People who read in bed or in an armchair want light on the page, not in the eyes of others in the room, and no lamp on the table. They need a wall-mounted reading lamp on a swinging arm. It stays wherever a hand leaves it, is switched at the shade, and is wired permanently to the wall box. The same lamp should later accept a plug-in cord from below. It is for dry indoor rooms and is black outside. The buyer expects to adjust it about ten times a day for ten years. We plan 4,000 a year.

| Need | Target or limit |
|---|---|
| Wall box | up to 102 mm across, fully covered; 8-32 or 6-32 screws at 70, 83 or 89 mm centres |
| Cover on the wall | at most 160 mm wide, 190 mm high |
| Reach from the wall, shade aimed level | at least 400 mm |
| Projection in any position | at most 550 mm |
| Mass with lamp | at most 2.3 kg |
| Arm swing | at least 130° in all; a shade hanging down stays 25 mm off the wall |
| Push at mid-shade to swing the arm | 2 to 10 N |
| Shade aim | tilt at least 110°, roll at least 270°; the wiring must never wind up |
| Holding | the shade keeps its aim against at least twice the moment of its own weight |
| Load | 10 N hung anywhere on the shade; it may slip, but nothing may yield |
| Lamp | E26, 120 V, 10 W LED, 60 mm across and 108 mm long; 15 mm of air round the globe; lamp wholly inside the shade |
| Safety | UL 1598; all metal within reach earthed |

**Design reasoning**

**What the brief loads and what it doesn't**

A shade round this lamp, with holder and knob, comes to about 0.51 kg. If its centre of mass lies 64 mm from the aiming joint, it pulls 0.51 × 9.81 × 0.064 = 0.32 N m there. Roll about an arm rising at 30° sees 0.32 × cos 30° = 0.28 N m. Twice that is the least the joint may hold.

The hung 10 N is the larger load. With the shade's lip 205 mm from the joint it gives 2.1 N m, so the joint will slip, which the brief allows. The arm, its ends and the wall fixing still have to carry it.

**An upright axis at the wall**

One friction joint at the wall for both swing and lift would have to hold the arm and shade, about 1.8 N m. With the twofold margin that is 3.6 N m, or 12 N at mid-shade, 0.29 m out, which is past the 10 N limit. An upright axis sees no moment from weight, so its friction only has to feel steady. Aiming up and down is left to the shade.

The arm is one steel tube, 11.1 mm across with a 2.1 mm wall. It rises from the pivot, bends 60° on a 60 mm radius and runs 219 mm outward and up. That puts the aiming joint 287 mm from the wall. With the shade level its lip reaches 460 mm. The worst pose, with the lip straight out from the joint, reaches 287.2 + 205.5 = 493 mm.

**Drag that survives wear**

The tube could turn in a split block pinched by a screw, but a stiff clamp loses its grip after a few hundredths of a millimetre of wear. Instead the arm is bonded into a steel spindle that runs in a 15 mm sintered bronze bush, pressed into a steel block. Below a web in the block, a lock nut squeezes three disc springs against a washer and a brass thrust ring. Each spring is pressed 0.15 mm, 0.45 mm in all, so 0.05 mm of wear costs only about a ninth of the squeeze.

At about 600 N and a friction of 0.17, the thrust ring and the spindle's head give 0.17 × 600 × (7.6 + 8.9 mm) = 1.7 N m, or 6 N at mid-shade.

The washer is keyed to the spindle by two flats, so the nut can't be unwound by the swing. The washer also carries a lug that meets a hardened 4 mm pin at 75° each way. A slotted plug closes the well from below and gives access to wiring and nut.

**Aiming the shade without winding the leads**

A plain ball in a round socket comes first to mind. For 65° of tilt each way with an 8.5 mm stem, the opening would have to reach about 110° from the axis, and a 12.1 mm ball would fall out. So the opening is a slot, 6.6 mm wide, right across the housing's nose. The stem has flats 6.4 mm apart and tilts in that plane only; the cheeks keep the ball in.

Roll is a second motion, of the whole housing about a hollow tailpiece in the arm. An M3 screw in the housing meets a lug on the tailpiece at 150° each way. Two separate hinges would need two sets of friction parts. Here one stack of five disc springs presses the ball forward and the tailpiece's head back into a threaded gland. The gland is turned in until tilt slips at 1 N m, which takes about 460 N, an estimate. Roll then holds about 0.8 N m.

Three 1.7 mm leads in a 4.2 mm sleeve pass through the middle of everything. Beyond the strain relief that grips them, the narrowest bore is 4.8 mm, and the ball's bore flares along a 12 mm centreline radius so the leads meet no edge at full tilt.

**A shade light enough for its joint**

The shade is a steel cone, 65 mm across the top, opening at 8.2° a side. The lamp's tip lies 142 mm below the top and the short side of the mouth 173 mm below it, so the lamp lies wholly inside. The mouth is slanted so that the longer side faces the room when the shade hangs. It is white inside.

The sheet is 0.76 mm. At 1.5 mm the shade would gain 0.34 kg and break the mass limit. Such thin sheet can't take the stem's load at one hole, so a 54 × 16 mm saddle inside spreads it.

**Covering the box**

A punched mounting plate goes on the box, with radial slots that take screws from 70 to 89 mm apart. A folded pan, 120 × 152 × 20 mm, slips over it and is held by four side screws. A 140 × 171.5 mm face plate is spot-welded on the pan and hides those screws from the front. The pan has a plugged 10 mm hole below for the later cord.

**Processes for 4,000 a year**

This number doesn't carry drawing or casting dies. Face plate, pan, lug washer and saddle blank are laser-cut; the pan is folded, so its holes keep clear of the bends. The shade is spun, which asks for a drawing-grade steel and a rounded top edge. A rolled cone would show a seam.

Spindle, housing, gland, seat and plug are turned from free-cutting steel; tailpiece and stem from brass, the knob from black PA66. Thread locker is meant for metal on metal, so epoxy holds the knob on the switch spindle. The block is milled from flat bar, with front corners of 12 mm radius. Visible steel is powder-coated, painted or blackened, with threads, fits and earth contacts left bare.

Lampholder with switch, lamp, bush, springs, pin, nuts, screws, terminal strip and strain relief are bought.

**Order of assembly**

1. Weld and coat the canopy; bond the arm into the spindle and lock it with a cone-point screw.
2. Fill the swivel from behind: stem, seat, springs, slip washer, tailpiece, gland. Set it, then fit the stop screw.
3. Put the arm into the block, stack the drag parts from below, set the nut, press in the pin. Screw the swivel into the arm.
4. Screw the block to the canopy and the shade to its stem. Pull the leads through, wire the holder outside the shade, draw it in, and fit knob, strain relief and plug.
5. On site, fix the mounting plate, connect the wires, fit the canopy and the lamp.

**Check against the brief**

- Wall box: met. Slots span 70 to 89 mm, and the pan covers 102 mm.
- Cover: met, 140 × 171.5 mm.
- Reach: met, 460 mm. Greatest projection: met, 493 mm.
- Mass: met, 2.07 kg.
- Swing: met, 150°. A hanging shade stays over 30 mm off the wall, key play included. Rolled toward the wall at the end of the swing, it can still touch it.
- Push: to be tested; about 5 to 7 N expected.
- Aim: met, tilt 130° and roll 300°, both stopped.
- Holding: to be tested; about three times the weight's moment at a friction of 0.17. If greased faces fall much below 0.12, the gland needs tightening.
- Load: the tube sees 6.4 N m / 115 mm³ = 56 MPa at its foot, the tailpiece's neck 2.8 N m / 38 mm³ = 74 MPa and the ball stem's neck 2.4 N m / 36 mm³ = 67 MPa; all three hold, as the tube yields at 355 MPa and even soft C360 brass at about 120 MPa. The stem's M8 shank is thinner and also stretched by its nut; its stress has still to be worked out before release. The thin shade wall round the saddle, the housing's cheeks, the roll stop and the wall fixing are to be tested.
- Lamp: met, 17 mm of air round the globe.
- Safety: to be tested. Arm and swivel are earthed through pressed bare faces, but a brass knob would be earthed only through the switch spindle's running fit. A loose fit is no dependable earth for a part that is touched at every switching, so the knob is turned from insulating plastic and covers the spindle's end.
- Ten years of daily use: to be tested.
- Volume: the processes suit 4,000 a year; not costed.

The weakest detail is the roll stop. Its M3 screw has fewer than three pitches of thread in the housing's 1.4 mm wall, so it is tightened lightly and locked. Its thread must also be worked out for the hung 10 N; if that is too much, the housing needs a thicker wall there. The tube's wall is only 1.06 mm beside the tailpiece's thread.

design.py (build123d, millimetres) builds the pieces and their assembly, and ends with product, the parts list, where each made piece names the folder of its shop programs. Its other words: bodies: what moves as one, the first standing still; joins: how the copies of a body hold; joints: a tree, each at 0 in the pose drawn; holds_by: the pair that keeps a setting, or hand, or load; flexible: thin and springy; stops: copies that meet at the end of a range; cables: drawn only; order: each copy with the way it comes from, and how far; show: about six seconds of the product at work; stands: false if it is held, hung or bolted down; mounted: what a wall, door or bench holds; carries: the load of its use; yearly: how many are made in a year; spec: the ratings, loads, sizes and flows of such a product. Part 1 of 2:

FILE: design.py
"""Swing-arm wall lamp with a cone shade. The wall is the plane x = 0."""
from math import cos, radians, sin, sqrt, tan

from build123d import *


# Face plate, wall pan and mounting plate
PLATE_H, PLATE_T, PAN_H, PAN_DEEP = 171.5, 1.9, 152, 20
PLATE_W, PLATE_R, PAN_W, PAN_T, PAN_GAP = 140, 1.5, 120, 1.21, 0.2  # widths, corners and gauge
SIDE_PITCH, SIDE_OUT = 101.5, 10  # side screws: apart, and from the wall
SIDE_HOLE, MOUNT_PLAY = 5, 0.6  # room for the scatter of the bends
CORD_HOLE = 10  # for the optional plug-in cord
MOUNT_W, MOUNT_H, MOUNT_FLANGE = PAN_W - 2 * PAN_T - MOUNT_PLAY, 130, 17
BOX_NEAR, BOX_FAR, BOX_SLOT = 70, 89, 4.5  # wall box screws 8-32 or 6-32 at 70, 83 or 89 centres
SUPPLY_HOLE, ANCHOR_HOLE, ANCHOR_GRID = 25, 5.5, (80, 105)
BOSS_D, BOSS_H, BOSS_SCREW = 50, 3, (-20.5, 0)  # an emboss keeps grommet and earth screw off the wall
STRIP_AT, STRIP_PITCH, STRIP_W, STRIP_SEAT, STRIP_WIRE = (32, 30), 8, 16.5, 6.4, 3.4  # terminal strip
GRIP_HOLE, GRIP_FLATS, GRIP_HEAD, GRIP_TAIL = 8, 7.3, 4.8, 7.2  # strain relief bushing in the pan's floor
CLEAR = {4: 4.5, 5: 5.5}  # clearance holes
CORE = {2.5: 2.05, 3: 2.5, 4: 3.3, 5: 4.2, 9: 8}  # tap drills

# Pivot block; heights from its underside
BLOCK_H, BLOCK_OUT, BLOCK_R, AXIS_OUT = 80, 36.5, 12, 20.5
BLOCK_W = 28.575
BUSH_BORE, BORE, BUSH_L = 15, 21, 20  # bronze bush, pressed down onto the web
WEB_LOW, WEB_TOP, WEB_HOLE, WELL = 50, 53, 12.5, 24  # the web, and the well under it
PLUG_THREAD, PLUG_H, PLUG_TAP, PLUG_RELIEF = 25, 6.5, 8, (23.7, 1.5)  # M25x1; unscrewed to set the drag or to rewire
PLUG_D, PLUG_SEAT, PLUG_RIM, PLUG_SLOT = 26.2, 26.5, 1.2, (14, 2.4, 2)
SCREW_Z, EARTH_Z, PASSAGE_Z, PASSAGE_D = (26, 72.5), 56, 15, 10  # screws, and the way of the leads
TAP_DEEP, DRILL_DEEP = 7.4, 8.8  # blind holes in the back
PIN_D, PIN_L, PIN_TIGHT, SWING = 4, 12, 0.02, 75  # stop pin, pressed in flush, and the swing to each side

# Pivot spindle and what it carries
THRUST_BORE, THRUST_D, THRUST_T = 12, 18, 1  # brass, greased; pressed between bare faces, it earths spindle and arm
CAP_D, SPINDLE_D, JOURNAL_L, SOCKET_D, SOCKET_DEEP, FUNNEL = 20.4, BUSH_BORE - 0.05, 19, 11.2, 21, 7
KEY_D, KEY_FLATS, KEY_FLATS_L, KEY_L = 11.8, 8.2, 5.5, 28.3  # keys the lug washer
STUD_D, STUD_L, STUD_THREAD = 8, 16, 14.3  # M8x1, a full thread under the whole lock nut
LUG_HUB, LUG_D, LUG_T, KEY_PLAY = 16, 23, 4.76, 0.2
DISCS, DISC_FREE, DISC_PRESSED = 3, 1.25, 0.15

# Arm
TUBE_D, ARM_UP, ARM_R, ARM_BEND, ARM_RUN = 11.112, 66, 60, 60, 219
TUBE_WALL, TAIL_THREAD, ARM_TAP, ARM_DRILL = 2.1, 9, 9.5, 11  # tapped M9x1; the drill's cone is the tailpiece's seat
INDEX_HOLE = 2.5  # takes the point of a set screw, which squares the arm to the stops

# Swivel; lengths back from the ball's centre. Ball, seat and cone run in damping grease
HOUSING_D, HOUSING_L, FLAT_L, FLAT_DEEP = 15, 25.5, 5.3, 0.5
HOUSING_BORE, SLOT_W, SLOT_R, TILT_STOP = 12.2, 6.6, 2.8, 65  # the stem lies along the slot's sloping floors at its stops
GLAND_D, GLAND_L, GLAND_TAP, GLAND_BORE, GLAND_SEAT, GLAND_SLOT = 13, 5.5, 7.5, 9.5, 11.6, (1.6, 1)  # M13x0.75
COLLAR_D, COLLAR_OUT, NECK_D, NECK_L = 9.4, 2, 7.7, 1.5
HEAD_D, HEAD_T, STEP_D, STEP_H, TAIL_L, TAIL_MOUTH, LEAD_BORE = 12.1, 6, 7.6, 4.5, 8, 6.2, 4.8
STOP_SCREW, STOP_ROOT, ROLL = 3, 1.2, 150  # an M3 screw in the far side meets the tailpiece's lug
STEM_D, STEM_L, TILT = 8.5, 7.7, 59  # TILT: the stem below the arm's line, as it stands
FLANGE_D, FLANGE_T, FLANGE_TAPER = 12, 1.8, 0.6  # the stem's foot, which the shade seats on
BALL_D, BALL_BACK, STEM_FLATS, FLATS_FROM = 12.1, 5.3, 6.4, 4.2
FLARE_R = 12  # the stem's bore flares out, so that the leads bend no tighter than this
STEM_THREAD, STEM_THREAD_L, SHANK_L = 8, 7.5, 10.5  # M8x1 lamp thread beyond the foot; its nut takes 3 N m
SEAT_FRONT, SEAT_T, SEAT_CONE, SEAT_BORE, SLIP_T = 3.4, 3, 90, 7, 0.5
STACK = 5  # disc springs, 0.95 high when free; the gland is screwed in until the tilt slips at 1 N m: 460 N

# Shade and knob; depths from the shade's top
TOP_D, CONE, LONG_SIDE, MOUTH_SLANT, STEM_DOWN = 65, 8.2, 216.5, 18.7, 43.5
SHADE_T, NECK_HOLE, KEY_R = 0.76, 9.7, 1.2
NOTCH_L, NOTCH_W = 13, 3  # two notches under the knob take the holder's lugs, so a tight bulb can't turn it
TOP_R = 2.3  # the top edge has an inside radius of two thicknesses
SADDLE_L, SADDLE_W, SADDLE_T = 54, 16, 3.42  # spreads the stem's load over the thin wall
KNOB_D, KNOB_H, KNOB_GAP = 15, 18, 0.5
RECESS_D, RECESS_H, KNOB_TAP, KNOB_DRILL = 13.1, 4.5, 12.5, 14  # covers the ring nut; M4
HOLDER_D, HOLDER_BACK, HOLDER_MOUTH, HOLDER_ENTRY, CONTACT = 38, 12, 57, 7, 34.5
TERMINALS = {"live": (-12.5, 6, 9.5), "neutral": (-12.5, -6, 9.5), "earth": (-10, 0, 4.5)}  # under the holder's cap
BULB_D, E26, BULB_CAP, BULB_NECK, BULB_SEAM, BULB_WIDE = 60, 26.4, 23, 29, 62, 78  # A19 lamp; E26 cap and screw shell
NECK_THREAD, NECK_PITCH, NECK_OUT, RING_D = 9.525, 0.941, 4, 12.7  # the holder's neck, 3/8-27 lamp thread, and its ring nut
SWITCH_D, SWITCH_THREAD_L = 5, 6.5  # the switch spindle ends in M4
LOCK_T, EARTH_LOCK_T, TOOTHED_T, SHADE_LOCK_T = 1.2, 0.9, 0.5, 0.8  # washers
EARTH_T, BARREL_D = 0.75, 3.3  # earth terminals
LEAD_D, SLEEVE_D = 1.7, 4.2  # 18 AWG, FEP, 200 C; a sleeve is shrunk on all three, from pan to lampholder

# Worked out
SHOULDER_Z = WEB_TOP + BUSH_L
CAP_T = BLOCK_H - SHOULDER_Z
DISC_FITTED = DISC_FREE - DISC_PRESSED
LUG_Z = WEB_LOW - THRUST_T - LUG_T
PIN_Z = LUG_Z + LUG_T / 2
INDEX_Z = SOCKET_DEEP - CAP_T / 2  # on the arm
POINT = tan(radians(31))  # slope of a drill's cone
HEAD_BACK = HOUSING_L - GLAND_L + (GLAND_SEAT - COLLAR_D) / 2
SLIP_BACK = HEAD_BACK - HEAD_T - STEP_H
STOP_BACK = SLIP_BACK + STEP_H / 2
SEAT_BACK = SEAT_FRONT + SEAT_T
STACK_FITTED = (SLIP_BACK - SLIP_T - SEAT_BACK) / STACK
STEM_TIP = STEM_L + FLANGE_T + SHANK_L
COLLAR_L = HOUSING_L + COLLAR_OUT - HEAD_BACK
TUBE_BACK = HOUSING_L + COLLAR_OUT + NECK_L
TAIL_TIP = COLLAR_L + NECK_L + ARM_DRILL + (CORE[TAIL_THREAD] - TAIL_MOUTH) / 2 * POINT
SEAT_APEX = BALL_D / 2 / sin(radians(SEAT_CONE / 2)) - SEAT_FRONT  # depth of the cone that touches the ball
FLARE_L = FLARE_R * tan(radians(TILT_STOP / 2))
SLOT_RISE = 1 / tan(radians(TILT_STOP))
SLOT_LOW = STEM_D / 2 / sin(radians(TILT_STOP)) - SLOT_R * SLOT_RISE  # where the two slopes start, on the axis
INSIDE_R = TOP_D / 2 - SHADE_T / cos(radians(CONE))
LIP_R, LIP_Z = TOP_D / 2 + LONG_SIDE * sin(radians(CONE)), LONG_SIDE * cos(radians(CONE))
BACK_HOLES = [(z - BLOCK_H / 2, thread) for z, thread in zip((*SCREW_Z, EARTH_Z), (5, 5, 4))]  # height from the middle, thread
PASSAGE_Y = PASSAGE_Z - BLOCK_H / 2
STRIP_HOLES = [(STRIP_AT[0] + side * STRIP_PITCH / 2, STRIP_AT[1]) for side in (-1, 1)]
SIDE_HOLES = [(side, end * SIDE_PITCH / 2) for side in (-1, 1) for end in (-1, 1)]
BEND_END = Pos(-ARM_R, 0, ARM_UP) * Rot(0, -ARM_BEND, 0) * Pos(ARM_R, 0, 0)  # on the arm
STEM_HOLE = Pos(-TOP_D / 2, 0, 0) * Rot(0, -CONE, 0) * Pos(0, 0, STEM_DOWN) * Rot(0, 90, 0)  # on the shade, z inward
SADDLE = STEM_HOLE * Pos(0, 0, SHADE_T)
MOUTH = Pos(LIP_R, 0, LIP_Z) * Rot(0, -MOUTH_SLANT, 0)  # on the shade, z outward

UP, DOWN = (Align.CENTER, Align.CENTER, Align.MIN), (Align.CENTER, Align.CENTER, Align.MAX)
CUT = Mode.SUBTRACT


def channel(width, depth, t):
    """Section of a sheet with two flanges, bent to an inside radius of one thickness."""
    with BuildSketch() as section:
        with Locations((0, depth)):
            RectangleRounded(width, 2 * depth, 2 * t)
            RectangleRounded(width - 2 * t, 2 * (depth - t), t, mode=CUT)
            Rectangle(width, depth, align=(Align.CENTER, Align.MIN), mode=CUT)
    return section.sketch


def double_d(d, flats):
    """A round hole with two flats."""
    with BuildSketch() as hole:
        Circle(d / 2)
        Rectangle(d + 1, flats, mode=Mode.INTERSECT)
    return hole.sketch


def blind_hole(d, tapped, drilled):
    """A tapped hole, running down from z = 0."""
    with BuildPart() as hole:
        Cylinder(d / 2, tapped, align=DOWN)
        Cylinder(CORE[d] / 2, drilled, align=DOWN)
    return hole.part


def make_face_plate():
    with BuildPart() as plate:
        with BuildSketch():
            RectangleRounded(PLATE_W, PLATE_H, PLATE_R)
            for y, thread in BACK_HOLES:
                with Locations((0, y)):
                    Circle(CLEAR[thread] / 2, mode=CUT)
            with Locations((0, PASSAGE_Y)):
                Circle(PASSAGE_D / 2, mode=CUT)
        extrude(amount=PLATE_T)
    return plate.part


def make_wall_pan():
    corner = 2 * PAN_T
    with BuildPart() as pan:
        with BuildSketch(Plane.XZ):
            add(channel(PAN_W, PAN_DEEP, PAN_T))
        extrude(amount=PAN_H / 2 - corner, both=True)
        with BuildSketch(Plane.YZ):
            add(channel(PAN_H, PAN_DEEP, PAN_T))
        extrude(amount=PAN_W / 2 - corner, both=True)
        with BuildSketch(Plane.XY.offset(corner)):  # above the bends the flanges run on and close the corners
            with GridLocations(PAN_W - PAN_T, 0, 2, 1):
                Rectangle(PAN_T, PAN_H)
            with GridLocations(0, PAN_H - PAN_T, 1, 2):
                Rectangle(PAN_W - 2 * (PAN_T + PAN_GAP), PAN_T)
        extrude(amount=PAN_DEEP - corner)
        for y, thread in BACK_HOLES:
            with Locations((0, y)):
                Hole(CLEAR[thread] / 2)
        extrude(Pos(0, PASSAGE_Y) * double_d(GRIP_HOLE, GRIP_FLATS), amount=PAN_T, mode=CUT)
        with BuildSketch(Plane.YZ):
            with Locations((0, PAN_DEEP - SIDE_OUT)), GridLocations(SIDE_PITCH, 0, 2, 1):
                Circle(SIDE_HOLE / 2)
        extrude(amount=PAN_W, both=True, mode=CUT)
        with BuildSketch(Plane.XZ):
            with Locations((0, PAN_DEEP / 2)):
                Circle(CORD_HOLE / 2)
        extrude(amount=PAN_H, mode=CUT)
    return pan.part


def make_mounting_plate():
    with BuildPart() as plate:
        with BuildSketch(Plane.XZ):
            add(channel(MOUNT_W, MOUNT_FLANGE, PLATE_T))
        extrude(amount=MOUNT_H / 2, both=True)
        for z, mode in ((PLATE_T, Mode.ADD), (0, CUT)):
            with Locations((0, 0, z)):
                Cone(BOSS_D / 2 + BOSS_H, BOSS_D / 2, BOSS_H, align=UP, mode=mode)
        Hole(SUPPLY_HOLE / 2)
        with BuildSketch():
            with PolarLocations((BOX_NEAR + BOX_FAR) / 4, 4):
                SlotCenterToCenter((BOX_FAR - BOX_NEAR) / 2, BOX_SLOT)
            with GridLocations(*ANCHOR_GRID, 2, 2):
                Circle(ANCHOR_HOLE / 2)
        extrude(amount=PLATE_T, mode=CUT)
        with Locations(BOSS_SCREW):
            Hole(4 / 2)  # M4
        with Locations(*STRIP_HOLES):
            Hole(2.5 / 2)  # M2.5
        with BuildSketch(Plane.YZ):
            with Locations((0, SIDE_OUT)), GridLocations(SIDE_PITCH, 0, 2, 1):
                Circle(4 / 2)  # M4
        extrude(amount=MOUNT_W, both=True, mode=CUT)
    return plate.part


def make_pivot_block():
    """The arm's axis is z; the back looks along +x."""
    with BuildPart() as block:
        with Locations((AXIS_OUT - BLOCK_OUT / 2, 0)):
            Box(BLOCK_OUT, BLOCK_W, BLOCK_H, align=UP)
        fillet(block.edges().filter_by(Axis.Z).group_by(Axis.X)[0], BLOCK_R)
        for d, deep in ((PLUG_SEAT, PLUG_RIM), (PLUG_THREAD, PLUG_TAP), (WELL, WEB_LOW), (WEB_HOLE, WEB_TOP)):
            Cylinder(d / 2, deep, align=UP, mode=CUT)
        with Locations((0, 0, WEB_TOP)):
            Cylinder(BORE / 2, BLOCK_H, align=UP, mode=CUT)
        for z, d in ((PASSAGE_Z, PASSAGE_D), (SCREW_Z[0], 5), (PIN_Z, PIN_D - PIN_TIGHT)):  # into the well
            with Locations(Pos(AXIS_OUT, 0, z) * Rot(0, 90, 0)):
                Cylinder(d / 2, AXIS_OUT, align=DOWN, mode=CUT)
        for z, d in ((SCREW_Z[1], 5), (EARTH_Z, 4)):
            with Locations(Pos(AXIS_OUT, 0, z) * Rot(0, 90, 0)):
                add(blind_hole(d, TAP_DEEP, DRILL_DEEP), mode=CUT)
    return block.part


def make_block_plug():
    """Its rim seats flush in the block; a screwdriver turns it."""
    with BuildPart() as plug:
        Cylinder(PLUG_THREAD / 2, PLUG_H, align=UP)
        chamfer(plug.edges().sort_by(Axis.Z)[-1], 0.65)
        Cylinder(PLUG_D / 2, PLUG_RIM, align=UP)
        with Locations((0, 0, PLUG_RIM)):
            add(make_ring(PLUG_RELIEF[0], PLUG_D, PLUG_RELIEF[1]), mode=CUT)
        with BuildSketch():
            SlotOverall(*PLUG_SLOT[:2])
        extrude(amount=PLUG_SLOT[2], mode=CUT)
    return plug.part


def make_pivot_spindle():
    """The underside of its head, which carries the arm on the end of the bush, lies on z = 0."""
    with BuildPart() as spindle:
        Cylinder(CAP_D / 2, CAP_T, align=UP)
        for d, length in ((SPINDLE_D, JOURNAL_L), (KEY_D, KEY_L), (STUD_D, KEY_L + STUD_L)):
            Cylinder(d / 2, length, align=DOWN)
        chamfer(spindle.edges().filter_by(GeomType.CIRCLE).sort_by(Axis.Z)[0], 0.65)
        with Locations((0, 0, CAP_T - SOCKET_DEEP)):
            Cylinder(SOCKET_D / 2, SOCKET_DEEP, align=UP, mode=CUT)
            CounterSinkHole(LEAD_BORE / 2, FUNNEL / 2, counter_sink_angle=90)
        with Locations((0, 0, -KEY_L)), GridLocations(0, KEY_FLATS + KEY_D, 1, 2):
            Box(KEY_D, KEY_D, KEY_FLATS_L, align=UP, mode=CUT)
        with Locations(Pos(0, 0, CAP_T / 2) * Rot(0, -90, 0)):
            Cylinder(4 / 2, CAP_D, align=UP, mode=CUT)  # M4
    return spindle.part


def make_lug_washer():
    """The lug's two flanks lie along the stop pin at the ends of the swing."""
    apex, far = -PIN_D / 2 / sin(radians(SWING)), LUG_D / tan(radians(SWING))
    with BuildPart() as washer:
        with BuildSketch() as outline:
            Circle(LUG_D / 2)
            Polygon((apex, 0), (apex + far, -LUG_D), (LUG_D, 0), (apex + far, LUG_D), align=None, mode=CUT)
            Circle(LUG_HUB / 2)
            fillet(outline.vertices().filter_by(lambda v: abs(v.Y) > 1), 0.4)
            add(double_d(KEY_D + KEY_PLAY, KEY_FLATS + KEY_PLAY), mode=CUT)
        extrude(amount=LUG_T)
    return washer.part


def make_arm():
    with BuildPart() as arm:
        with BuildLine(Plane.XZ):
            upright = Line((0, 0), (0, ARM_UP))
            bend = JernArc(upright @ 1, upright % 1, ARM_R, ARM_BEND)
            PolarLine(bend @ 1, ARM_RUN, 90 + ARM_BEND)
        with BuildSketch():
            Circle(TUBE_D / 2)
            Circle(TUBE_D / 2 - TUBE_WALL, mode=CUT)
        sweep()
        with Locations(BEND_END * Pos(0, 0, ARM_RUN)):
            add(blind_hole(TAIL_THREAD, ARM_TAP, ARM_DRILL), mode=CUT)
            with Locations((0, 0, -ARM_DRILL)):
                Cone(0, CORE[TAIL_THREAD] / 2, CORE[TAIL_THREAD] / 2 * POINT, align=DOWN, mode=CUT)
        with Locations(Pos(0, 0, INDEX_Z) * Rot(0, -90, 0)):
            Cylinder(INDEX_HOLE / 2, TUBE_D, align=UP, mode=CUT)
    return arm.part


def make_tailpiece():
    """The cone that runs in the gland starts at z = 0. The tip is screwed home on its seat in the arm, to 2.5 N m."""
    neck, nose = -COLLAR_L - NECK_L, -COLLAR_L - NECK_L - TAIL_L
    apex, far = -STOP_SCREW / 2 / sin(radians(ROLL)), HEAD_D * tan(radians(180 - ROLL))
    with BuildPart() as tail:
        with BuildSketch(Plane.XZ):
            Polygon((0, TAIL_MOUTH / 2 - TAIL_TIP), (TAIL_MOUTH / 2, -TAIL_TIP), (NECK_D / 2, (NECK_D - TAIL_MOUTH) / 2 * POINT - TAIL_TIP),
                    (NECK_D / 2, nose), (TAIL_THREAD / 2, nose + 0.65), (TAIL_THREAD / 2, neck), (NECK_D / 2, neck), (NECK_D / 2, -COLLAR_L),
                    (COLLAR_D / 2, -COLLAR_L), (COLLAR_D / 2, 0), (HEAD_D / 2, (HEAD_D - COLLAR_D) / 2), (HEAD_D / 2, HEAD_T), (0, HEAD_T), align=None)
        revolve(axis=Axis.Z)
        with BuildSketch(Plane.XY.offset(HEAD_T)) as step:  # the lug's flanks lie along the stop screw at the ends of the roll
            Circle(STEP_D / 2)
            Polygon((0, apex), (-far, apex - HEAD_D), (far, apex - HEAD_D), align=None)
            fillet(step.vertices().filter_by(lambda v: -STEP_D / 2 < v.Y < -1), STOP_ROOT)
            Circle(HEAD_D / 2, mode=Mode.INTERSECT)
        extrude(amount=STEP_H)
        Hole(LEAD_BORE / 2)
    return tail.part


def make_swivel_housing():
    """About the ball's centre, nose to +z."""
    top = HOUSING_D * SLOT_RISE - SLOT_LOW
    with BuildPart() as housing:
        Sphere(HOUSING_D / 2)
        Cylinder(HOUSING_D / 2, HOUSING_L, align=DOWN)
        Sphere(HOUSING_BORE / 2, mode=CUT)
        Cylinder(HOUSING_BORE / 2, HOUSING_L, align=DOWN, mode=CUT)
        with Locations((0, 0, -HOUSING_L)):
            Cylinder(GLAND_D / 2, GLAND_TAP, align=UP, mode=CUT)
        with BuildSketch(Plane.XZ):
            Polygon((0, -SLOT_LOW), (HOUSING_D, top), (0, HOUSING_D), (-HOUSING_D, top), align=None)
        extrude(amount=SLOT_W / 2, both=True, mode=CUT)
        for side in (1, -1):  # the floors are hollow, so that the cheeks have no sharp root
            with BuildSketch(Plane.XY.offset(-SLOT_LOW)):
                SlotOverall(SLOT_W, 2 * SLOT_R, rotation=90)
            extrude(amount=HOUSING_D, dir=(side, 0, SLOT_RISE), mode=CUT)
        with Locations((HOUSING_D - FLAT_DEEP, 0, -FLAT_L)):
            Box(HOUSING_D, HOUSING_D, HOUSING_D, align=UP, mode=CUT)
        with Locations(Pos(0, 0, -STOP_BACK) * Rot(-90, 0, 0)):
            Cylinder(STOP_SCREW / 2, HOUSING_D, align=UP, mode=CUT)
    return housing.part


def make_swivel_gland():
    """Shuts the housing and sets its friction; the face with the cone lies on z = 0, a pin spanner fits the other."""
    with BuildPart() as gland:
        Cylinder(GLAND_D / 2, GLAND_L, align=DOWN)
        chamfer(gland.edges().sort_by(Axis.Z)[-1], 0.45)
        CounterSinkHole(GLAND_BORE / 2, GLAND_SEAT / 2, counter_sink_angle=90)
        with Locations((0, 0, -GLAND_L)):
            Box(2 * GLAND_D, *GLAND_SLOT, align=UP, mode=CUT)
    return gland.part


def lead_flare():
    """Half of the room that the leads sweep in the ball: a round-bottomed groove that runs into the bore without an edge."""
    with BuildPart() as flare:
        with BuildSketch(Plane.XY.offset(FLARE_L)):
            with Locations((-BALL_D / 2, 0)):
                SlotCenterToCenter(BALL_D, LEAD_BORE)
        revolve(axis=Axis((FLARE_R, 0, FLARE_L), (0, -1, 0)), revolution_arc=90)
        split(bisect_by=Plane.YZ)
    return flare.part


def make_ball_stem():
    """The flats run over foot and shank, so both pass out through the housing's slot."""
    with BuildPart() as stem:
        Cylinder(STEM_THREAD / 2, STEM_TIP, align=UP)
        chamfer(stem.edges().sort_by(Axis.Z)[-1], 0.65)
        Cylinder(STEM_D / 2, STEM_L, align=UP)
        with Locations((0, 0, STEM_L + FLANGE_TAPER)):
            Cone(STEM_D / 2, FLANGE_D / 2, FLANGE_TAPER, align=DOWN)
            Cylinder(FLANGE_D / 2, FLANGE_T - FLANGE_TAPER, align=UP)
        Sphere(BALL_D / 2)
        split(bisect_by=Plane.XY.offset(-BALL_BACK))
        with Locations((0, 0, FLATS_FROM)), GridLocations(0, STEM_FLATS + BALL_D, 1, 2):
            Box(BALL_D, BALL_D, STEM_TIP, align=UP, mode=CUT)
        with Locations((0, 0, FLARE_L)):
            Cylinder(LEAD_BORE / 2, STEM_TIP, align=UP, mode=CUT)
        with PolarLocations(0, 2):
            add(lead_flare(), mode=CUT)
    return stem.part

def make_swivel_seat():
    with BuildPart() as seat:
        Cylinder(HEAD_D / 2, SEAT_T, align=DOWN)
        CounterSinkHole(SEAT_BORE / 2, SEAT_APEX * tan(radians(SEAT_CONE / 2)), counter_sink_angle=SEAT_CONE)
    return seat.part

def saddle_outline():
    with BuildSketch() as outline:
        RectangleRounded(SADDLE_L, SADDLE_W, 2)
        add(double_d(STEM_THREAD + KEY_PLAY, STEM_FLATS + KEY_PLAY), mode=CUT)
    return outline.sketch


def make_shade_saddle():
    """Its curved face is the inside of the shade, and touches z = 0."""
    with BuildPart() as saddle:
        extrude(saddle_outline(), amount=SADDLE_T)
        with Locations(SADDLE.inverse()):
            Cone(INSIDE_R, INSIDE_R + LIP_Z * tan(radians(CONE)), LIP_Z, align=UP, mode=Mode.INTERSECT)
    return saddle.part


def make_shade():
    """The top lies on z = 0 and the mouth opens to +z; the stem enters the short side, at -x."""
    slope, deep = tan(radians(CONE)), LIP_Z + 1
    with BuildPart() as shade:
        for r, top, mode in ((TOP_D / 2, 0, Mode.ADD), (INSIDE_R, SHADE_T, CUT)):
            with BuildSketch(Plane.XZ) as half:
                Polygon((0, top), (r + top * slope, top), (r + deep * slope, deep), (0, deep), align=None)
                fillet(half.vertices().group_by(Axis.Y)[0].sort_by(Axis.X)[-1], TOP_R - top)
            revolve(axis=Axis.Z, mode=mode)
        split(bisect_by=Plane(MOUTH), keep=Keep.BOTTOM)
        Hole(NECK_HOLE / 2)
        Box(NOTCH_W, NOTCH_L, 3, mode=CUT)
        with BuildSketch(Plane(STEM_HOLE)) as key:
            add(double_d(STEM_THREAD + KEY_PLAY, STEM_FLATS + KEY_PLAY))
            fillet(key.vertices().filter_by(lambda v: abs(v.Y) > 1), KEY_R)
        extrude(amount=3, both=True, mode=CUT)
    return shade.part


def make_knob():
    """The open end lies on z = 0, the knob runs down."""
    with BuildPart() as knob:
        Cylinder(KNOB_D / 2, KNOB_H, align=DOWN)
        chamfer(knob.edges().sort_by(Axis.Z)[0], 0.4)
        Cylinder(RECESS_D / 2, RECESS_H, align=DOWN, mode=CUT)
        add(blind_hole(4, KNOB_TAP, KNOB_DRILL), mode=CUT)
    return knob.part


# Bought parts

def make_ring(bore, d, t):
    with BuildPart() as ring:
        Cylinder(d / 2, t, align=UP)
        Hole(bore / 2)
    return ring.part


def make_nut(d, flats, t):
    with BuildPart() as nut:
        with BuildSketch():
            RegularPolygon(flats / 2, 6, major_radius=False)
            Circle(d / 2, mode=CUT)
        extrude(amount=t)
    return nut.part


def make_screw(d, length):
    """ISO 7045 pan head with a cross recess."""
    head, high = {2.5: (5, 2.1), 3: (5.6, 2.4), 4: (8, 3.1), 5: (9.5, 3.7)}[d]
    with BuildPart() as screw:
        Cylinder(head / 2, high, align=UP)
        fillet(screw.edges().sort_by(Axis.Z)[-1], 0.55 * high)
        Cylinder(d / 2, length, align=DOWN)
        chamfer(screw.edges().sort_by(Axis.Z)[0], 0.12 * d)
        for plane in (Plane.XZ, Plane.YZ):
            with BuildSketch(plane):
                Polygon((-0.55 * d, high), (-0.15 * d, 0.25 * high), (0.15 * d, 0.25 * high), (0.55 * d, high), align=None)
            extrude(amount=0.12 * d, both=True, mode=CUT)
    return screw.part


def make_set_screw():
    """ISO 4027 M4x5; the apex of its point lies on z = 0."""
    with BuildPart() as screw:
        with BuildSketch(Plane.XZ):
            Polygon((0, 0.2), (0.2, 0.2), (2, 2), (2, 5.2), (0, 5.2), align=None)
        revolve(axis=Axis.Z)
        with BuildSketch(Plane.XY.offset(5.2)):
            RegularPolygon(2 / 2, 6, major_radius=False)
        extrude(amount=-1.5, mode=CUT)
    return screw.part


def make_lock_nut():
    """ISO 10512 M8x1."""
    with BuildPart() as nut:
        add(make_nut(STUD_D, 13, 6.8))
        add(make_ring(STUD_D, 12.2, 9.5))
    return nut.part


def make_disc_spring(d, bore, t, fitted):
    """As fitted; the inner edge is on top."""
    with BuildPart() as disc:
        with BuildSketch(Plane.XZ):
            Polygon((d / 2, 0), (d / 2, t), (bore / 2, fitted), (bore / 2, fitted - t), align=None)
        revolve(axis=Axis.Z)
    return disc.part


def make_stop_pin():
    with BuildPart() as pin:
        Cylinder(PIN_D / 2, PIN_L, align=UP)
        chamfer(pin.edges().sort_by(Axis.Z)[0], 0.17, 0.63, reference=pin.faces().sort_by(Axis.Z)[0])
        fillet(pin.edges().sort_by(Axis.Z)[-1], 0.32)
    return pin.part


def make_toothed_washer(bore, d, t):
    with BuildPart() as washer:
        add(make_ring(bore, d, t))
        with PolarLocations(bore / 2, 8):
            Box(bore / 6, bore / 6, 2, mode=CUT)
    return washer.part


def make_grommet():
    with BuildPart() as grommet:
        Cylinder(31 / 2, 6)
        with Locations((0, 0, -1)):
            add(make_ring(SUPPLY_HOLE, 32, 2), mode=CUT)
        Hole(19 / 2)
    return grommet.part


def make_cord_grip():
    """Its two halves are closed on the sleeved leads and snapped into the pan; it holds 60 N."""
    with BuildPart() as grip:
        Cylinder(GRIP_HOLE / 2 - 0.1, 1.7, align=DOWN)
        with Locations((0, 0, -GRIP_TAIL)):
            Cone(GRIP_HOLE / 2 - 0.9, GRIP_HOLE / 2 + 0.5, GRIP_TAIL - 1.7, align=UP)
        Box(2 * GRIP_HOLE, GRIP_FLATS - 0.2, 2 * GRIP_TAIL, mode=Mode.INTERSECT)
        extrude(double_d(11, 9.7), amount=GRIP_HEAD)
        fillet(grip.faces().sort_by(Axis.Z)[-1].edges(), 0.8)
        Hole(SLEEVE_D / 2)
        Box(2 * GRIP_HOLE, 0.3, GRIP_TAIL, align=DOWN, mode=CUT)
    return grip.part


def make_ring_nut():
    with BuildPart() as nut:
        add(make_ring(NECK_THREAD, RING_D, 2.5))
        with Locations((0, 0, 2.5)):
            Box(13, 1.5, 2, mode=CUT)
    return nut.part


def make_blanking_plug():
    r = CORD_HOLE / 2
    with BuildPart() as plug:
        with BuildSketch(Plane.XZ):
            Polygon((0, 0), (r - 1.1, 0), (r - 1.1, -9), (r - 0.55, -9), (r + 0.3, -PAN_T - 0.7), (r - 0.05, -PAN_T - 0.1), (r - 0.05, 0), (r + 1.5, 0), (r + 1.5, 1.2), (0, 1.5), align=None)
        revolve(axis=Axis.Z)
        with Locations((0, 0, -0.8)), PolarLocations(r, 4):
            Box(r, 1.4, 9, align=DOWN, mode=CUT)
    return plug.part


def make_ring_terminal():
    with BuildPart() as lug:
        add(make_ring(4.3, 8, EARTH_T))
        with Locations((5, 0)):
            Box(3.6, 2.8, EARTH_T, align=UP)
        with BuildSketch(Plane.YZ.offset(6.2)):
            with Locations((0, BARREL_D / 2)):
                Circle(BARREL_D / 2)
                Circle(BARREL_D / 2 - EARTH_T, mode=CUT)
        extrude(amount=4.8)
    return lug.part


def make_terminal_sleeve():
    with BuildPart() as sleeve:
        with BuildSketch(Plane.YZ.offset(7)):
            with Locations((0, BARREL_D / 2)):
                Circle(4.3 / 2)
                Circle(BARREL_D / 2 + 0.03, mode=CUT)
        extrude(amount=10)
    return sleeve.part


def make_terminal_strip():
    with BuildPart() as strip:
        Box(2 * STRIP_PITCH, 5, 2.5, align=UP)
        with GridLocations(STRIP_PITCH, 0, 3, 1):
            Box(STRIP_PITCH - 1, STRIP_W, STRIP_SEAT, align=UP)
        with GridLocations(STRIP_PITCH, 8.4, 3, 2):
            Cylinder(3, 13, align=UP)
        with Locations((0, 0, STRIP_SEAT)), GridLocations(STRIP_PITCH, 8.4, 3, 2):  # wells of the clamp screws
            Cylinder(2.2, 7, align=UP, mode=CUT)
        with GridLocations(STRIP_PITCH, 0, 2, 1):
            Hole(2.7 / 2)
        with Locations((0, 0, STRIP_WIRE)), GridLocations(STRIP_PITCH, 0, 3, 1):
            Cylinder(2.2, STRIP_W, rotation=(90, 0, 0), mode=CUT)
    return strip.part


def make_terminal_tubes():
    with BuildPart() as tubes:
        with BuildSketch(Plane.XZ):
            with Locations((0, STRIP_WIRE)), GridLocations(STRIP_PITCH, 0, 3, 1):
                Circle(2.2)
                Circle(1.4, mode=CUT)
        extrude(amount=STRIP_W / 2 - 2, both=True)
    return tubes.part


def make_holder_body():
    """The lampholder's five pieces stand in the shade's coordinates."""
    with BuildPart() as body:
        with Locations((0, 0, HOLDER_BACK)):
            Cylinder(HOLDER_D / 2, HOLDER_MOUTH - HOLDER_BACK, align=UP)
        fillet(body.edges().sort_by(Axis.Z)[-1], 1.5)
        with Locations((0, 0, CONTACT - 1.5)):
            Cylinder(E26 / 2 + 0.5, HOLDER_MOUTH, align=UP, mode=CUT)
        Cylinder(SWITCH_D / 2 + 0.05, HOLDER_BACK + 8, align=UP, mode=CUT)
    return body.part


def make_holder_cap():
    """Shuts the terminals off from a finger."""
    with BuildPart() as cap:
        with Locations((0, 0, SHADE_T + 1)):
            add(make_ring(HOLDER_D - 3, HOLDER_D, HOLDER_BACK - SHADE_T - 1))
        with Locations(Pos(0, 0, HOLDER_ENTRY) * Rot(0, -90, 0)):
            Cylinder(LEAD_BORE / 2, HOLDER_D, align=UP, mode=CUT)
    return cap.part


def make_holder_neck():
    with BuildPart() as neck:
        with Locations((0, 0, SHADE_T)):
            Box(14, 30, HOLDER_BACK - SHADE_T, align=UP)
            with Locations((0, 0, 1.2)):
                Box(14, 27.6, HOLDER_BACK, align=UP, mode=CUT)
            Cylinder(NECK_THREAD / 2, SHADE_T + NECK_OUT, align=DOWN)
            Box(NOTCH_W - KEY_PLAY, NOTCH_L - KEY_PLAY, 0.7, align=DOWN)  # locating lugs
            with Locations((-9, 0)):  # earth tab
                Box(8, 6, 1.2, align=UP)
        with Locations(TERMINALS["earth"]):
            Cylinder(2.5, 3, align=DOWN)
        Hole(SWITCH_D / 2 + 0.05)
    return neck.part


def make_holder_contacts():
    with BuildPart() as contacts:
        with Locations((0, 0, CONTACT + 3)):
            add(make_ring(E26, E26 + 1, 17))
        with Locations((0, 0, CONTACT)):
            Cylinder(3.5, 1.5, align=DOWN)
        with Locations(TERMINALS["live"], TERMINALS["neutral"]):
            Cylinder(2.5, 2.5, align=UP)
    return contacts.part


def make_holder_spindle():
    with BuildPart() as spindle:
        with Locations((0, 0, -KNOB_GAP - RECESS_H)):
            Cylinder(SWITCH_D / 2, KNOB_GAP + RECESS_H + HOLDER_BACK + 8, align=UP)
            Cylinder(4 / 2, SWITCH_THREAD_L, align=DOWN)
    return spindle.part


def make_bulb_cap():
    """The lamp's centre contact lies on z = 0."""
    r = E26 / 2
    with BuildPart() as cap:
        with BuildSketch(Plane.XZ):
            Polygon((0, 0), (4, 0), (10.5, 4), (r, 6), (r, BULB_CAP), (0, BULB_CAP), align=None)
        revolve(axis=Axis.Z)
    return cap.part


def make_bulb_housing():
    rim = sqrt((BULB_D / 2) ** 2 - (BULB_WIDE - BULB_SEAM) ** 2)
    with BuildPart() as housing:
        with BuildSketch(Plane.XZ):
            with BuildLine():
                side = Spline((BULB_NECK / 2, BULB_CAP + 2), (rim, BULB_SEAM), tangents=((0.1, 1), ((BULB_WIDE - BULB_SEAM) / rim, 1)))
                Polyline(side @ 0, (BULB_NECK / 2, BULB_CAP), (0, BULB_CAP), (0, BULB_SEAM), side @ 1)
            make_face()
        revolve(axis=Axis.Z)
    return housing.part


def make_bulb_globe():
    with BuildPart() as globe:
        with Locations((0, 0, BULB_WIDE)):
            Sphere(BULB_D / 2)
            Sphere(BULB_D / 2 - 1.2, mode=CUT)
        split(bisect_by=Plane.XY.offset(BULB_SEAM))
    return globe.part


# Where the pieces stand
MIDDLE = Pos(0, 0, PLATE_H / 2)
PAN = MIDDLE * Pos(-PAN_DEEP, 0, 0) * Plane.YZ.location  # z toward the wall
INSIDE = PAN * Pos(0, 0, PAN_T)
MOUNT = MIDDLE * Plane.YZ.location * Rot(0, 180, 0)  # z away from the wall
STRIP = MOUNT * Pos(*STRIP_AT, PLATE_T)
EARTH = INSIDE * Pos(0, EARTH_Z - BLOCK_H / 2, TOOTHED_T) * Rot(0, 0, 180)
PLATE_EARTH = MOUNT * Pos(*BOSS_SCREW, BOSS_H + PLATE_T + TOOTHED_T) * Rot(0, 0, 90)
GRIP = INSIDE * Pos(0, PASSAGE_Y)
BLOCK = MIDDLE * Pos(-PAN_DEEP - PLATE_T - AXIS_OUT, 0, -BLOCK_H / 2)
ARM = BLOCK * Pos(0, 0, BLOCK_H - SOCKET_DEEP)
SWIVEL = ARM * BEND_END * Pos(0, 0, ARM_RUN + TUBE_BACK)
STEM = SWIVEL * Rot(0, -TILT, 0)
SHADE = STEM * Pos(0, 0, STEM_L + FLANGE_T) * STEM_HOLE.inverse()
SHADE_WASHER = SHADE * SADDLE * Pos(0, 0, SADDLE_T)


def at(place, x=0, y=0, z=0):
    return list((place * Pos(x, y, z)).position)


def way(place, x=0, y=0, z=1):
    return list((place * Pos(x, y, z)).position - place.position)


def route(x=0, y=0):
    """The sleeved run, from the pan to the lampholder's cap; x and y are a lead's place in the bundle."""
    return [
        ["frame", at(MOUNT, -20, PASSAGE_Y + x, 8 + y), way(MOUNT, 1, 0, 0)],
        ["frame", at(MOUNT, -6, PASSAGE_Y + x, 8 + y), way(MOUNT, 1, 0, 0)],
        ["frame", at(GRIP, y, x, GRIP_HEAD), [-1, 0, 0]],
        ["frame", at(GRIP, y, x, -GRIP_TAIL), [-1, 0, 0]],
        ["arm", at(BLOCK, x, y, SHOULDER_Z - KEY_L - STUD_L), [0, 0, 1]],
        ["arm", at(ARM, x, y, ARM_UP), [0, 0, 1]],
        ["arm", at(ARM * BEND_END, x, y), way(SWIVEL)],
        ["arm", at(SWIVEL, x, y, -TUBE_BACK), way(SWIVEL)],
        ["swivel", at(SWIVEL, x, y, -FLARE_L), way(SWIVEL)],
        ["shade", at(STEM, x, y, FLARE_L), way(STEM)],
        ["shade", at(STEM, x, y, STEM_TIP), way(STEM)],
        ["shade", at(SHADE, -HOLDER_D / 2 - 3.5 - x, -y, CONTACT), way(SHADE, z=-1)],
        ["shade", at(SHADE, -HOLDER_D / 2 - 6 - x, -y, HOLDER_ENTRY + 7), way(SHADE, z=-1)],
        ["shade", at(SHADE, 1 - HOLDER_D / 2, -y, HOLDER_ENTRY - x), way(SHADE, 1, 0, 0)]]


def lead(name, pole, x, y, colour):
    """From its pole of the terminal strip to the lampholder."""
    return {"d": LEAD_D, "finish": colour + " plastic", "through": [
        ["frame", at(STRIP, pole * STRIP_PITCH, -4, STRIP_WIRE), way(STRIP, 0, -1, 0)],
        ["frame", at(STRIP, pole * STRIP_PITCH, -60, STRIP_WIRE + 2), way(STRIP, 0, -1, 0)],
        ["frame", at(MOUNT, 0, -52 - 3 * pole, 7), way(MOUNT, -1, 0, 0)],  # a loop: slack for wiring, and to draw the holder out of the shade
        ["frame", at(MOUNT, -42 - 3 * pole, -38, 7), way(MOUNT, 0, 1, 0)],
        *route(x, y),
        ["shade", at(SHADE, *TERMINALS[name]), way(SHADE, 1, pole, 0)]]}


def supply(pole, colour):
    """A wire from the wall box."""
    return {"d": 2.4, "finish": colour + " plastic", "through": [
        ["frame", at(MOUNT, -4 * pole, 0, -2), way(MOUNT)],
        ["frame", at(MOUNT, -4 * pole, 0, BOSS_H + 3), way(MOUNT)],
        ["frame", at(STRIP, -20 - 4 * pole, 0, 8), way(STRIP, 0, 1, 0)],
        ["frame", at(STRIP, -8, 22 + 4 * pole, 7), way(STRIP, 1, 0, 0)],
        ["frame", at(STRIP, pole * STRIP_PITCH, 4, STRIP_WIRE), way(STRIP, 0, -1, 0)]]}


def stack(count, fitted):
    """Disc springs, turned face to face, running down from the outer edge of the first."""
    return [Pos(0, 0, -(k + k % 2) * fitted) * Rot(0 if k % 2 else 180, 0, 0) for k in range(count)]


def thread(male, d, pitch, start, end):
    return {"male": male, "d": d, "pitch": pitch, "from": [0, 0, start], "to": [0, 0, end]}


def put(copies, side=None, travel=40, **more):
    return {"put": copies.split(", "), **({"from": side, "travel": travel} if side else {}), **more}


if __name__ == "__main__":
    side_screw, block_screw, strip_screw = make_screw(4, 5), make_screw(5, 10), make_screw(2.5, 8)
    lock_washer, earth_lock_washer = make_ring(5.1, 9.2, LOCK_T), make_ring(4.1, 7.6, EARTH_LOCK_T)
    ring_terminal, terminal_sleeve = make_ring_terminal(), make_terminal_sleeve()
    disc_spring, swivel_spring = make_disc_spring(16, 8.2, 0.9, DISC_FITTED), make_disc_spring(12, 6.2, 0.6, STACK_FITTED)
    assembly = Compound(children=[
        MOUNT * make_mounting_plate(),  # Mounting plate-1
        MOUNT * Pos(0, 0, BOSS_H + PLATE_T / 2) * make_grommet(),  # Grommet-1
        PAN * make_wall_pan(),  # Wall pan-1
        PAN * Pos(0, 0, -PLATE_T) * make_face_plate(),  # Face plate-1
        *[MOUNT * Pos(side * PAN_W / 2, y, SIDE_OUT) * Rot(0, side * 90, 0) * side_screw for side, y in SIDE_HOLES],  # Side screw
        PAN * Pos(0, -PAN_H / 2, PAN_DEEP / 2) * Rot(90, 0, 0) * make_blanking_plug(),  # Blanking plug-1
        STRIP * make_terminal_strip(),  # Terminal strip-1
        STRIP * make_terminal_tubes(),  # Terminal tubes-1
        *[MOUNT * Pos(x, y, PLATE_T + STRIP_SEAT) * strip_screw for x, y in STRIP_HOLES],  # Strip screw
        *[INSIDE * Pos(0, y) * lock_washer for y, _ in BACK_HOLES[:2]],  # Lock washer
        *[INSIDE * Pos(0, y, LOCK_T) * block_screw for y, _ in BACK_HOLES[:2]],  # Block screw
        *[place * Pos(0, 0, -TOOTHED_T) * make_toothed_washer(4.3, 8, TOOTHED_T) for place in (EARTH, PLATE_EARTH)],  # Pan earth washer
        *[place * ring_terminal for place in (EARTH, PLATE_EARTH)],  # Earth terminal
        *[place * terminal_sleeve for place in (EARTH, PLATE_EARTH)],  # Terminal sleeve
        *[place * Pos(0, 0, EARTH_T) * earth_lock_washer for place in (EARTH, PLATE_EARTH)],  # Earth lock washer
        EARTH * Pos(0, 0, EARTH_T + EARTH_LOCK_T) * make_screw(4, 10),  # Earth screw-1
        PLATE_EARTH * Pos(0, 0, EARTH_T + EARTH_LOCK_T) * make_screw(4, 5),  # Plate earth screw-1
        GRIP * make_cord_grip(),  # Strain relief-1
        BLOCK * make_pivot_block(),  # Pivot block-1
        BLOCK * Pos(0, 0, WEB_TOP) * make_ring(BUSH_BORE, BORE, BUSH_L),  # Pivot bush-1
        BLOCK * make_block_plug(),  # Block plug-1
        BLOCK * Pos(AXIS_OUT - PIN_L, 0, PIN_Z) * Rot(0, 90, 0) * make_stop_pin(),  # Stop pin-1
        BLOCK * Pos(0, 0, WEB_LOW - THRUST_T) * make_ring(THRUST_BORE, THRUST_D, THRUST_T),  # Thrust washer-1
        BLOCK * Pos(0, 0, SHOULDER_Z) * make_pivot_spindle(),  # Pivot spindle-1
        BLOCK * Pos(0, 0, LUG_Z) * make_lug_washer(),  # Lug washer-1
        *[BLOCK * Pos(0, 0, LUG_Z) * place * disc_spring for place in stack(DISCS, DISC_FITTED)],  # Disc spring
        BLOCK * Pos(0, 0, LUG_Z - DISCS * DISC_FITTED) * Rot(180, 0, 0) * make_lock_nut(),  # Pivot nut-1
        ARM * make_arm(),  # Arm-1
        ARM * Pos((INDEX_HOLE - TUBE_D) / 2, 0, INDEX_Z) * Rot(0, -90, 0) * make_set_screw(),  # Arm screw-1
        SWIVEL * Pos(0, 0, -HEAD_BACK) * make_tailpiece(),  # Tailpiece-1
        SWIVEL * make_swivel_housing(),  # Swivel housing-1
        SWIVEL * Pos(0, 0, GLAND_L - HOUSING_L) * make_swivel_gland(),  # Swivel gland-1

        SWIVEL * Pos(0, HOUSING_D / 2, -STOP_BACK) * Rot(-90, 0, 0) * make_screw(STOP_SCREW, 3),  # Stop screw-1
        SWIVEL * Pos(0, 0, -SLIP_BACK) * make_ring(6, 12, SLIP_T),  # Slip washer-1

        *[SWIVEL * Pos(0, 0, -SEAT_BACK) * place * swivel_spring for place in stack(STACK, STACK_FITTED)],  # Swivel spring
        SWIVEL * Pos(0, 0, -SEAT_FRONT) * make_swivel_seat(),  # Swivel seat-1
        STEM * make_ball_stem(),  # Ball stem-1
        SHADE * make_shade(),  # Shade-1
        SHADE * SADDLE * make_shade_saddle(),  # Shade saddle-1
        SHADE_WASHER * make_toothed_washer(8.4, 15, SHADE_LOCK_T),  # Toothed washer-1
        SHADE_WASHER * Pos(0, 0, SHADE_LOCK_T) * make_nut(STEM_THREAD, 13, 4),  # Shade nut-1
        SHADE * Pos(0, 0, -TOOTHED_T) * make_toothed_washer(NECK_HOLE, RING_D, TOOTHED_T),  # Earth washer-1
        SHADE * make_holder_body(),  # Lampholder body-1
        SHADE * make_holder_cap(),  # Lampholder cap-1
        SHADE * make_holder_neck(),  # Lampholder neck-1
        SHADE * make_holder_contacts(),  # Lampholder contacts-1
        SHADE * make_holder_spindle(),  # Switch spindle-1
        SHADE * Pos(0, 0, -TOOTHED_T) * Rot(180, 0, 0) * make_ring_nut(),  # Ring nut-1
        SHADE * Pos(0, 0, -KNOB_GAP) * make_knob(),  # Knob-1
        SHADE * Pos(0, 0, CONTACT) * make_bulb_cap(),  # Bulb cap-1
        SHADE * Pos(0, 0, CONTACT) * make_bulb_housing(),  # Bulb housing-1
        SHADE * Pos(0, 0, CONTACT) * make_bulb_globe(),  # Bulb globe-1
    ])

BLACK = "black paint"
HOLDER = "porcelain lampholder E26 with rotary on-off switch, 3/8-27 neck with locating lugs, terminal cap and earth terminal, 250 V, 3 A"
BULB = "dimmable LED bulb A19, E26 cap, 120 V, 10 W"
TERMINAL_STRIP = "terminal strip, 3 poles, 2.5 mm2, 450 V, 24 A"
RING_TERMINAL = "crimp ring terminal M4, red, 0.5-1.5 mm2"
DISC_SPRINGS = [f"Disc spring-{k + 1}" for k in range(DISCS)]
SWIVEL_SPRINGS = [f"Swivel spring-{k + 1}" for k in range(STACK)]
ABOVE, BELOW, BEHIND, TAILWARD = [0, 0, 1], [0, 0, -1], [1, 0, 0], way(SWIVEL, z=-1)

product = {
    "name": "Swing-arm wall lamp",
    "yearly": 4000,
    "pieces": {
        "Mounting plate": {"folder": "mounting_plate", "material": "galvanised steel DX51D", "finish": "zinc steel"},
        "Wall pan": {"folder": "wall_pan", "material": "steel DC01", "finish": BLACK},
        "Face plate": {"folder": "face_plate", "material": "steel DC01", "finish": BLACK},
        "Pivot block": {"folder": "pivot_block", "material": "free-cutting steel 11SMnPb30", "finish": BLACK, "threads": [thread(False, PLUG_THREAD, 1, PLUG_RIM, PLUG_TAP)]},
        "Block plug": {"folder": "block_plug", "material": "free-cutting steel 11SMnPb30", "finish": BLACK, "threads": [thread(True, PLUG_THREAD, 1, PLUG_H, PLUG_RIM + PLUG_RELIEF[1])]},
        "Pivot spindle": {"folder": "pivot_spindle", "material": "free-cutting steel 11SMnPb30", "finish": BLACK,
                          "threads": [thread(True, STUD_D, 1, -KEY_L - STUD_L, STUD_THREAD - KEY_L - STUD_L)]},
        "Lug washer": {"folder": "lug_washer", "material": "structural steel S355", "finish": "zinc steel"},
        "Arm": {"folder": "arm", "material": "structural steel S355", "finish": BLACK,
                "threads": [{"male": False, "d": TAIL_THREAD, "pitch": 1, "from": at(BEND_END, z=ARM_RUN), "to": at(BEND_END, z=ARM_RUN - ARM_TAP)}]},
        "Tailpiece": {"folder": "tailpiece", "material": "brass C360", "finish": "black plating", "threads": [thread(True, TAIL_THREAD, 1, -COLLAR_L - NECK_L - TAIL_L, -COLLAR_L - NECK_L)]},
        "Swivel housing": {"folder": "swivel_housing", "material": "free-cutting steel 11SMnPb30", "finish": BLACK, "threads": [thread(False, GLAND_D, 0.75, -HOUSING_L, GLAND_TAP - HOUSING_L)]},
        "Swivel gland": {"folder": "swivel_gland", "material": "free-cutting steel 11SMnPb30", "finish": "blackened steel", "threads": [thread(True, GLAND_D, 0.75, 0, -GLAND_L)]},
        "Swivel seat": {"folder": "swivel_seat", "material": "free-cutting steel 11SMnPb30", "finish": "zinc steel"},
        "Ball stem": {"folder": "ball_stem", "material": "brass C360", "finish": "black plating", "threads": [thread(True, STEM_THREAD, 1, STEM_TIP - STEM_THREAD_L, STEM_TIP)]},
        "Shade saddle": {"folder": "shade_saddle", "material": "structural steel S355", "finish": "zinc steel"},
        "Shade": {"folder": "shade", "material": "steel DC01", "finish": BLACK, "inside": "white paint"},  # bare under the holder's neck, the saddle and the stem's foot
        "Knob": {"folder": "knob", "material": "pa66", "finish": "black plastic"},  # insulating, as the switch spindle has no dependable earth
        "Side screw": {"bought": "ISO7045 M4x5", "finish": "blackened steel"},
        "Block screw": {"bought": "ISO7045 M5x10"},
        "Earth screw": {"bought": "ISO7045 M4x10", "finish": "green paint"},
        "Plate earth screw": {"bought": "ISO7045 M4x5", "finish": "green paint"},
        "Stop screw": {"bought": "ISO7045 M3x3", "finish": "blackened steel"},
        "Arm screw": {"bought": "set screw with cone point, ISO 4027 M4x5, socket 2", "material": "steel 45H", "finish": "blackened steel", "grams": 0.33, "threads": [thread(True, 4, 0.7, 2, 5.2)]},
        "Strip screw": {"bought": "ISO7045 M2.5x8"},
        "Lock washer": {"bought": "spring lock washer M5, DIN 127 B, 5.1 x 9.2 x 1.2", "material": "zinc steel", "finish": "zinc steel", "grams": 0.4},
        "Blanking plug": {"bought": "hole plug 10 mm, flat head 13, panel 0.8 to 3.2", "material": "pa66", "finish": "black plastic", "grams": 0.5},
        "Terminal strip": {"bought": TERMINAL_STRIP, "material": "pa6", "finish": "white plastic", "grams": 2.6},
        "Terminal tubes": {"bought": TERMINAL_STRIP, "material": "brass", "finish": "brass", "grams": 2.9},
        "Grommet": {"bought": "rubber grommet for a 25 mm hole, 25 x 19, 2 mm panel", "material": "rubber", "finish": "black rubber", "grams": 2.99, "flexible": True},
        "Earth terminal": {"bought": RING_TERMINAL, "material": "copper, tinned", "finish": "tin", "grams": 0.56},
        "Terminal sleeve": {"bought": RING_TERMINAL, "material": "pvc", "finish": "red plastic", "grams": 0.08},
        "Earth lock washer": {"bought": "spring lock washer M4, DIN 127 B, 4.1 x 7.6 x 0.9", "material": "zinc steel", "finish": "zinc steel", "grams": 0.186},
        "Pan earth washer": {"bought": "toothed lock washer DIN 6797 J, 4.3 x 8 x 0.5", "material": "spring steel", "finish": "zinc steel", "grams": 0.1},
        "Strain relief": {"bought": "strain relief bushing, hole 8 x 7.3, round cord 4.2", "material": "pa6", "finish": "black plastic", "grams": 0.5},
        "Pivot nut": {"bought": "lock nut with nylon insert, ISO 10512 M8x1", "material": "zinc steel", "finish": "zinc steel", "grams": 5.5, "threads": [thread(False, STUD_D, 1, 0, 9.5)]},
        "Pivot bush": {"bought": "sintered bronze bush 15 x 21 x 20", "material": "sintered bronze SINT-A50, oil-soaked", "finish": "bronze, brass-coloured", "grams": 22.4},
        "Stop pin": {"bought": "hardened dowel pin 4 m6 x 12, steel, ISO 8734", "material": "hardened steel, 60 HRC", "finish": "ground steel", "grams": 1.18},
        "Thrust washer": {"bought": "brass shim ring 12 x 18 x 1", "material": "brass", "finish": "brass", "grams": 1.2},
        "Disc spring": {"bought": "disc spring DIN 2093 A, 16 x 8.2 x 0.9, 1010 N", "material": "spring steel 51CrV4", "finish": "zinc steel", "grams": 1.05},  # plated, as they carry the earth
        "Swivel spring": {"bought": "disc spring 12 x 6.2 x 0.6, 550 N", "material": "spring steel 51CrV4", "finish": "phosphated, dark grey", "grams": 0.39, "flexible": True},
        "Slip washer": {"bought": "shim ring 6 x 12 x 0.5, steel, DIN 988", "material": "steel strip, cold rolled", "finish": "steel", "grams": 0.333},
        "Toothed washer": {"bought": "toothed lock washer DIN 6797 J, 8.4 x 15 x 0.8", "material": "spring steel", "finish": "zinc steel", "grams": 0.6},
        "Earth washer": {"bought": "toothed lock washer for a 3/8 in bushing, 9.7 x 12.7 x 0.5, inside teeth", "material": "spring steel", "finish": "zinc steel", "grams": 0.15},
        "Shade nut": {"bought": "thin panel nut M8x1, hexagon 13, 4 thick, brass", "material": "brass", "finish": "nickel", "grams": 3.46, "threads": [thread(False, STEM_THREAD, 1, 0, 4)]},
        "Ring nut": {"bought": "slotted ring nut 3/8-27, 12.7 wide, 2.5 thick, brass", "material": "brass", "finish": "nickel", "grams": 1.1, "threads": [thread(False, NECK_THREAD, NECK_PITCH, 0, 2.5)]},
        "Lampholder body": {"bought": HOLDER, "material": "porcelain", "finish": "white ceramic", "grams": 55},
        "Lampholder cap": {"bought": HOLDER, "material": "bakelite", "finish": "black plastic", "grams": 2.4},
        "Lampholder neck": {"bought": HOLDER, "material": "zinc steel", "finish": "zinc steel", "grams": 9, "threads": [thread(True, NECK_THREAD, NECK_PITCH, -NECK_OUT, 0)]},
        "Lampholder contacts": {"bought": HOLDER, "material": "brass", "finish": "brass", "grams": 8, "threads": [thread(False, E26, 3.63, CONTACT + 20, CONTACT + 3)]},
        "Switch spindle": {"bought": HOLDER, "material": "brass", "finish": "brass", "grams": 4, "threads": [thread(True, 4, 0.7, -KNOB_GAP - RECESS_H - SWITCH_THREAD_L, -KNOB_GAP - RECESS_H)]},
        "Bulb cap": {"bought": BULB, "material": "brass, nickel-plated", "finish": "nickel", "grams": 10, "threads": [thread(True, E26, 3.63, 6, BULB_CAP)]},
        "Bulb housing": {"bought": BULB, "material": "pbt over aluminium", "finish": "white plastic", "grams": 20.3},
        "Bulb globe": {"bought": BULB, "material": "pc", "finish": "opal white", "grams": 11.7},
    },
    "bodies": {
        "frame": ["Mounting plate-1"],
        "arm": ["Arm-1", "Arm screw-1", "Pivot spindle-1", "Lug washer-1", *DISC_SPRINGS, "Pivot nut-1", "Tailpiece-1", "Slip washer-1"],
        "swivel": ["Swivel housing-1", "Swivel gland-1", "Stop screw-1", "Swivel seat-1", *SWIVEL_SPRINGS],
        "shade": ["Shade-1", "Ball stem-1", "Shade saddle-1", "Toothed washer-1", "Shade nut-1", "Lampholder body-1", "Lampholder cap-1", "Lampholder neck-1",
                  "Lampholder contacts-1", "Earth washer-1", "Ring nut-1", "Bulb cap-1", "Bulb housing-1", "Bulb globe-1"],
        "knob": ["Knob-1", "Switch spindle-1"],
    },
    "joins": [
        ["Face plate-1", "Wall pan-1", "weld"],  # spot welds, before the coat
        ["Arm-1", "Pivot spindle-1", "glue"],  # retaining compound; the set screw fixes the angle and carries the earth
        ["Tailpiece-1", "Arm-1", "glue"],  # high-strength thread locker
        ["Swivel gland-1", "Swivel housing-1", "glue"],  # removable thread locker
        ["Stop screw-1", "Swivel housing-1", "glue"],  # removable thread locker; 0.5 N m, as it works in shear
        ["Knob-1", "Switch spindle-1", "glue"],  # epoxy, as the knob is plastic
        ["Pivot bush-1", "Pivot block-1", "press"],
        ["Stop pin-1", "Pivot block-1", "press"],
        ["Blanking plug-1", "Wall pan-1", "snap"],
        ["Strain relief-1", "Wall pan-1", "snap"],
        ["Grommet-1", "Mounting plate-1", "snap"],
    ],
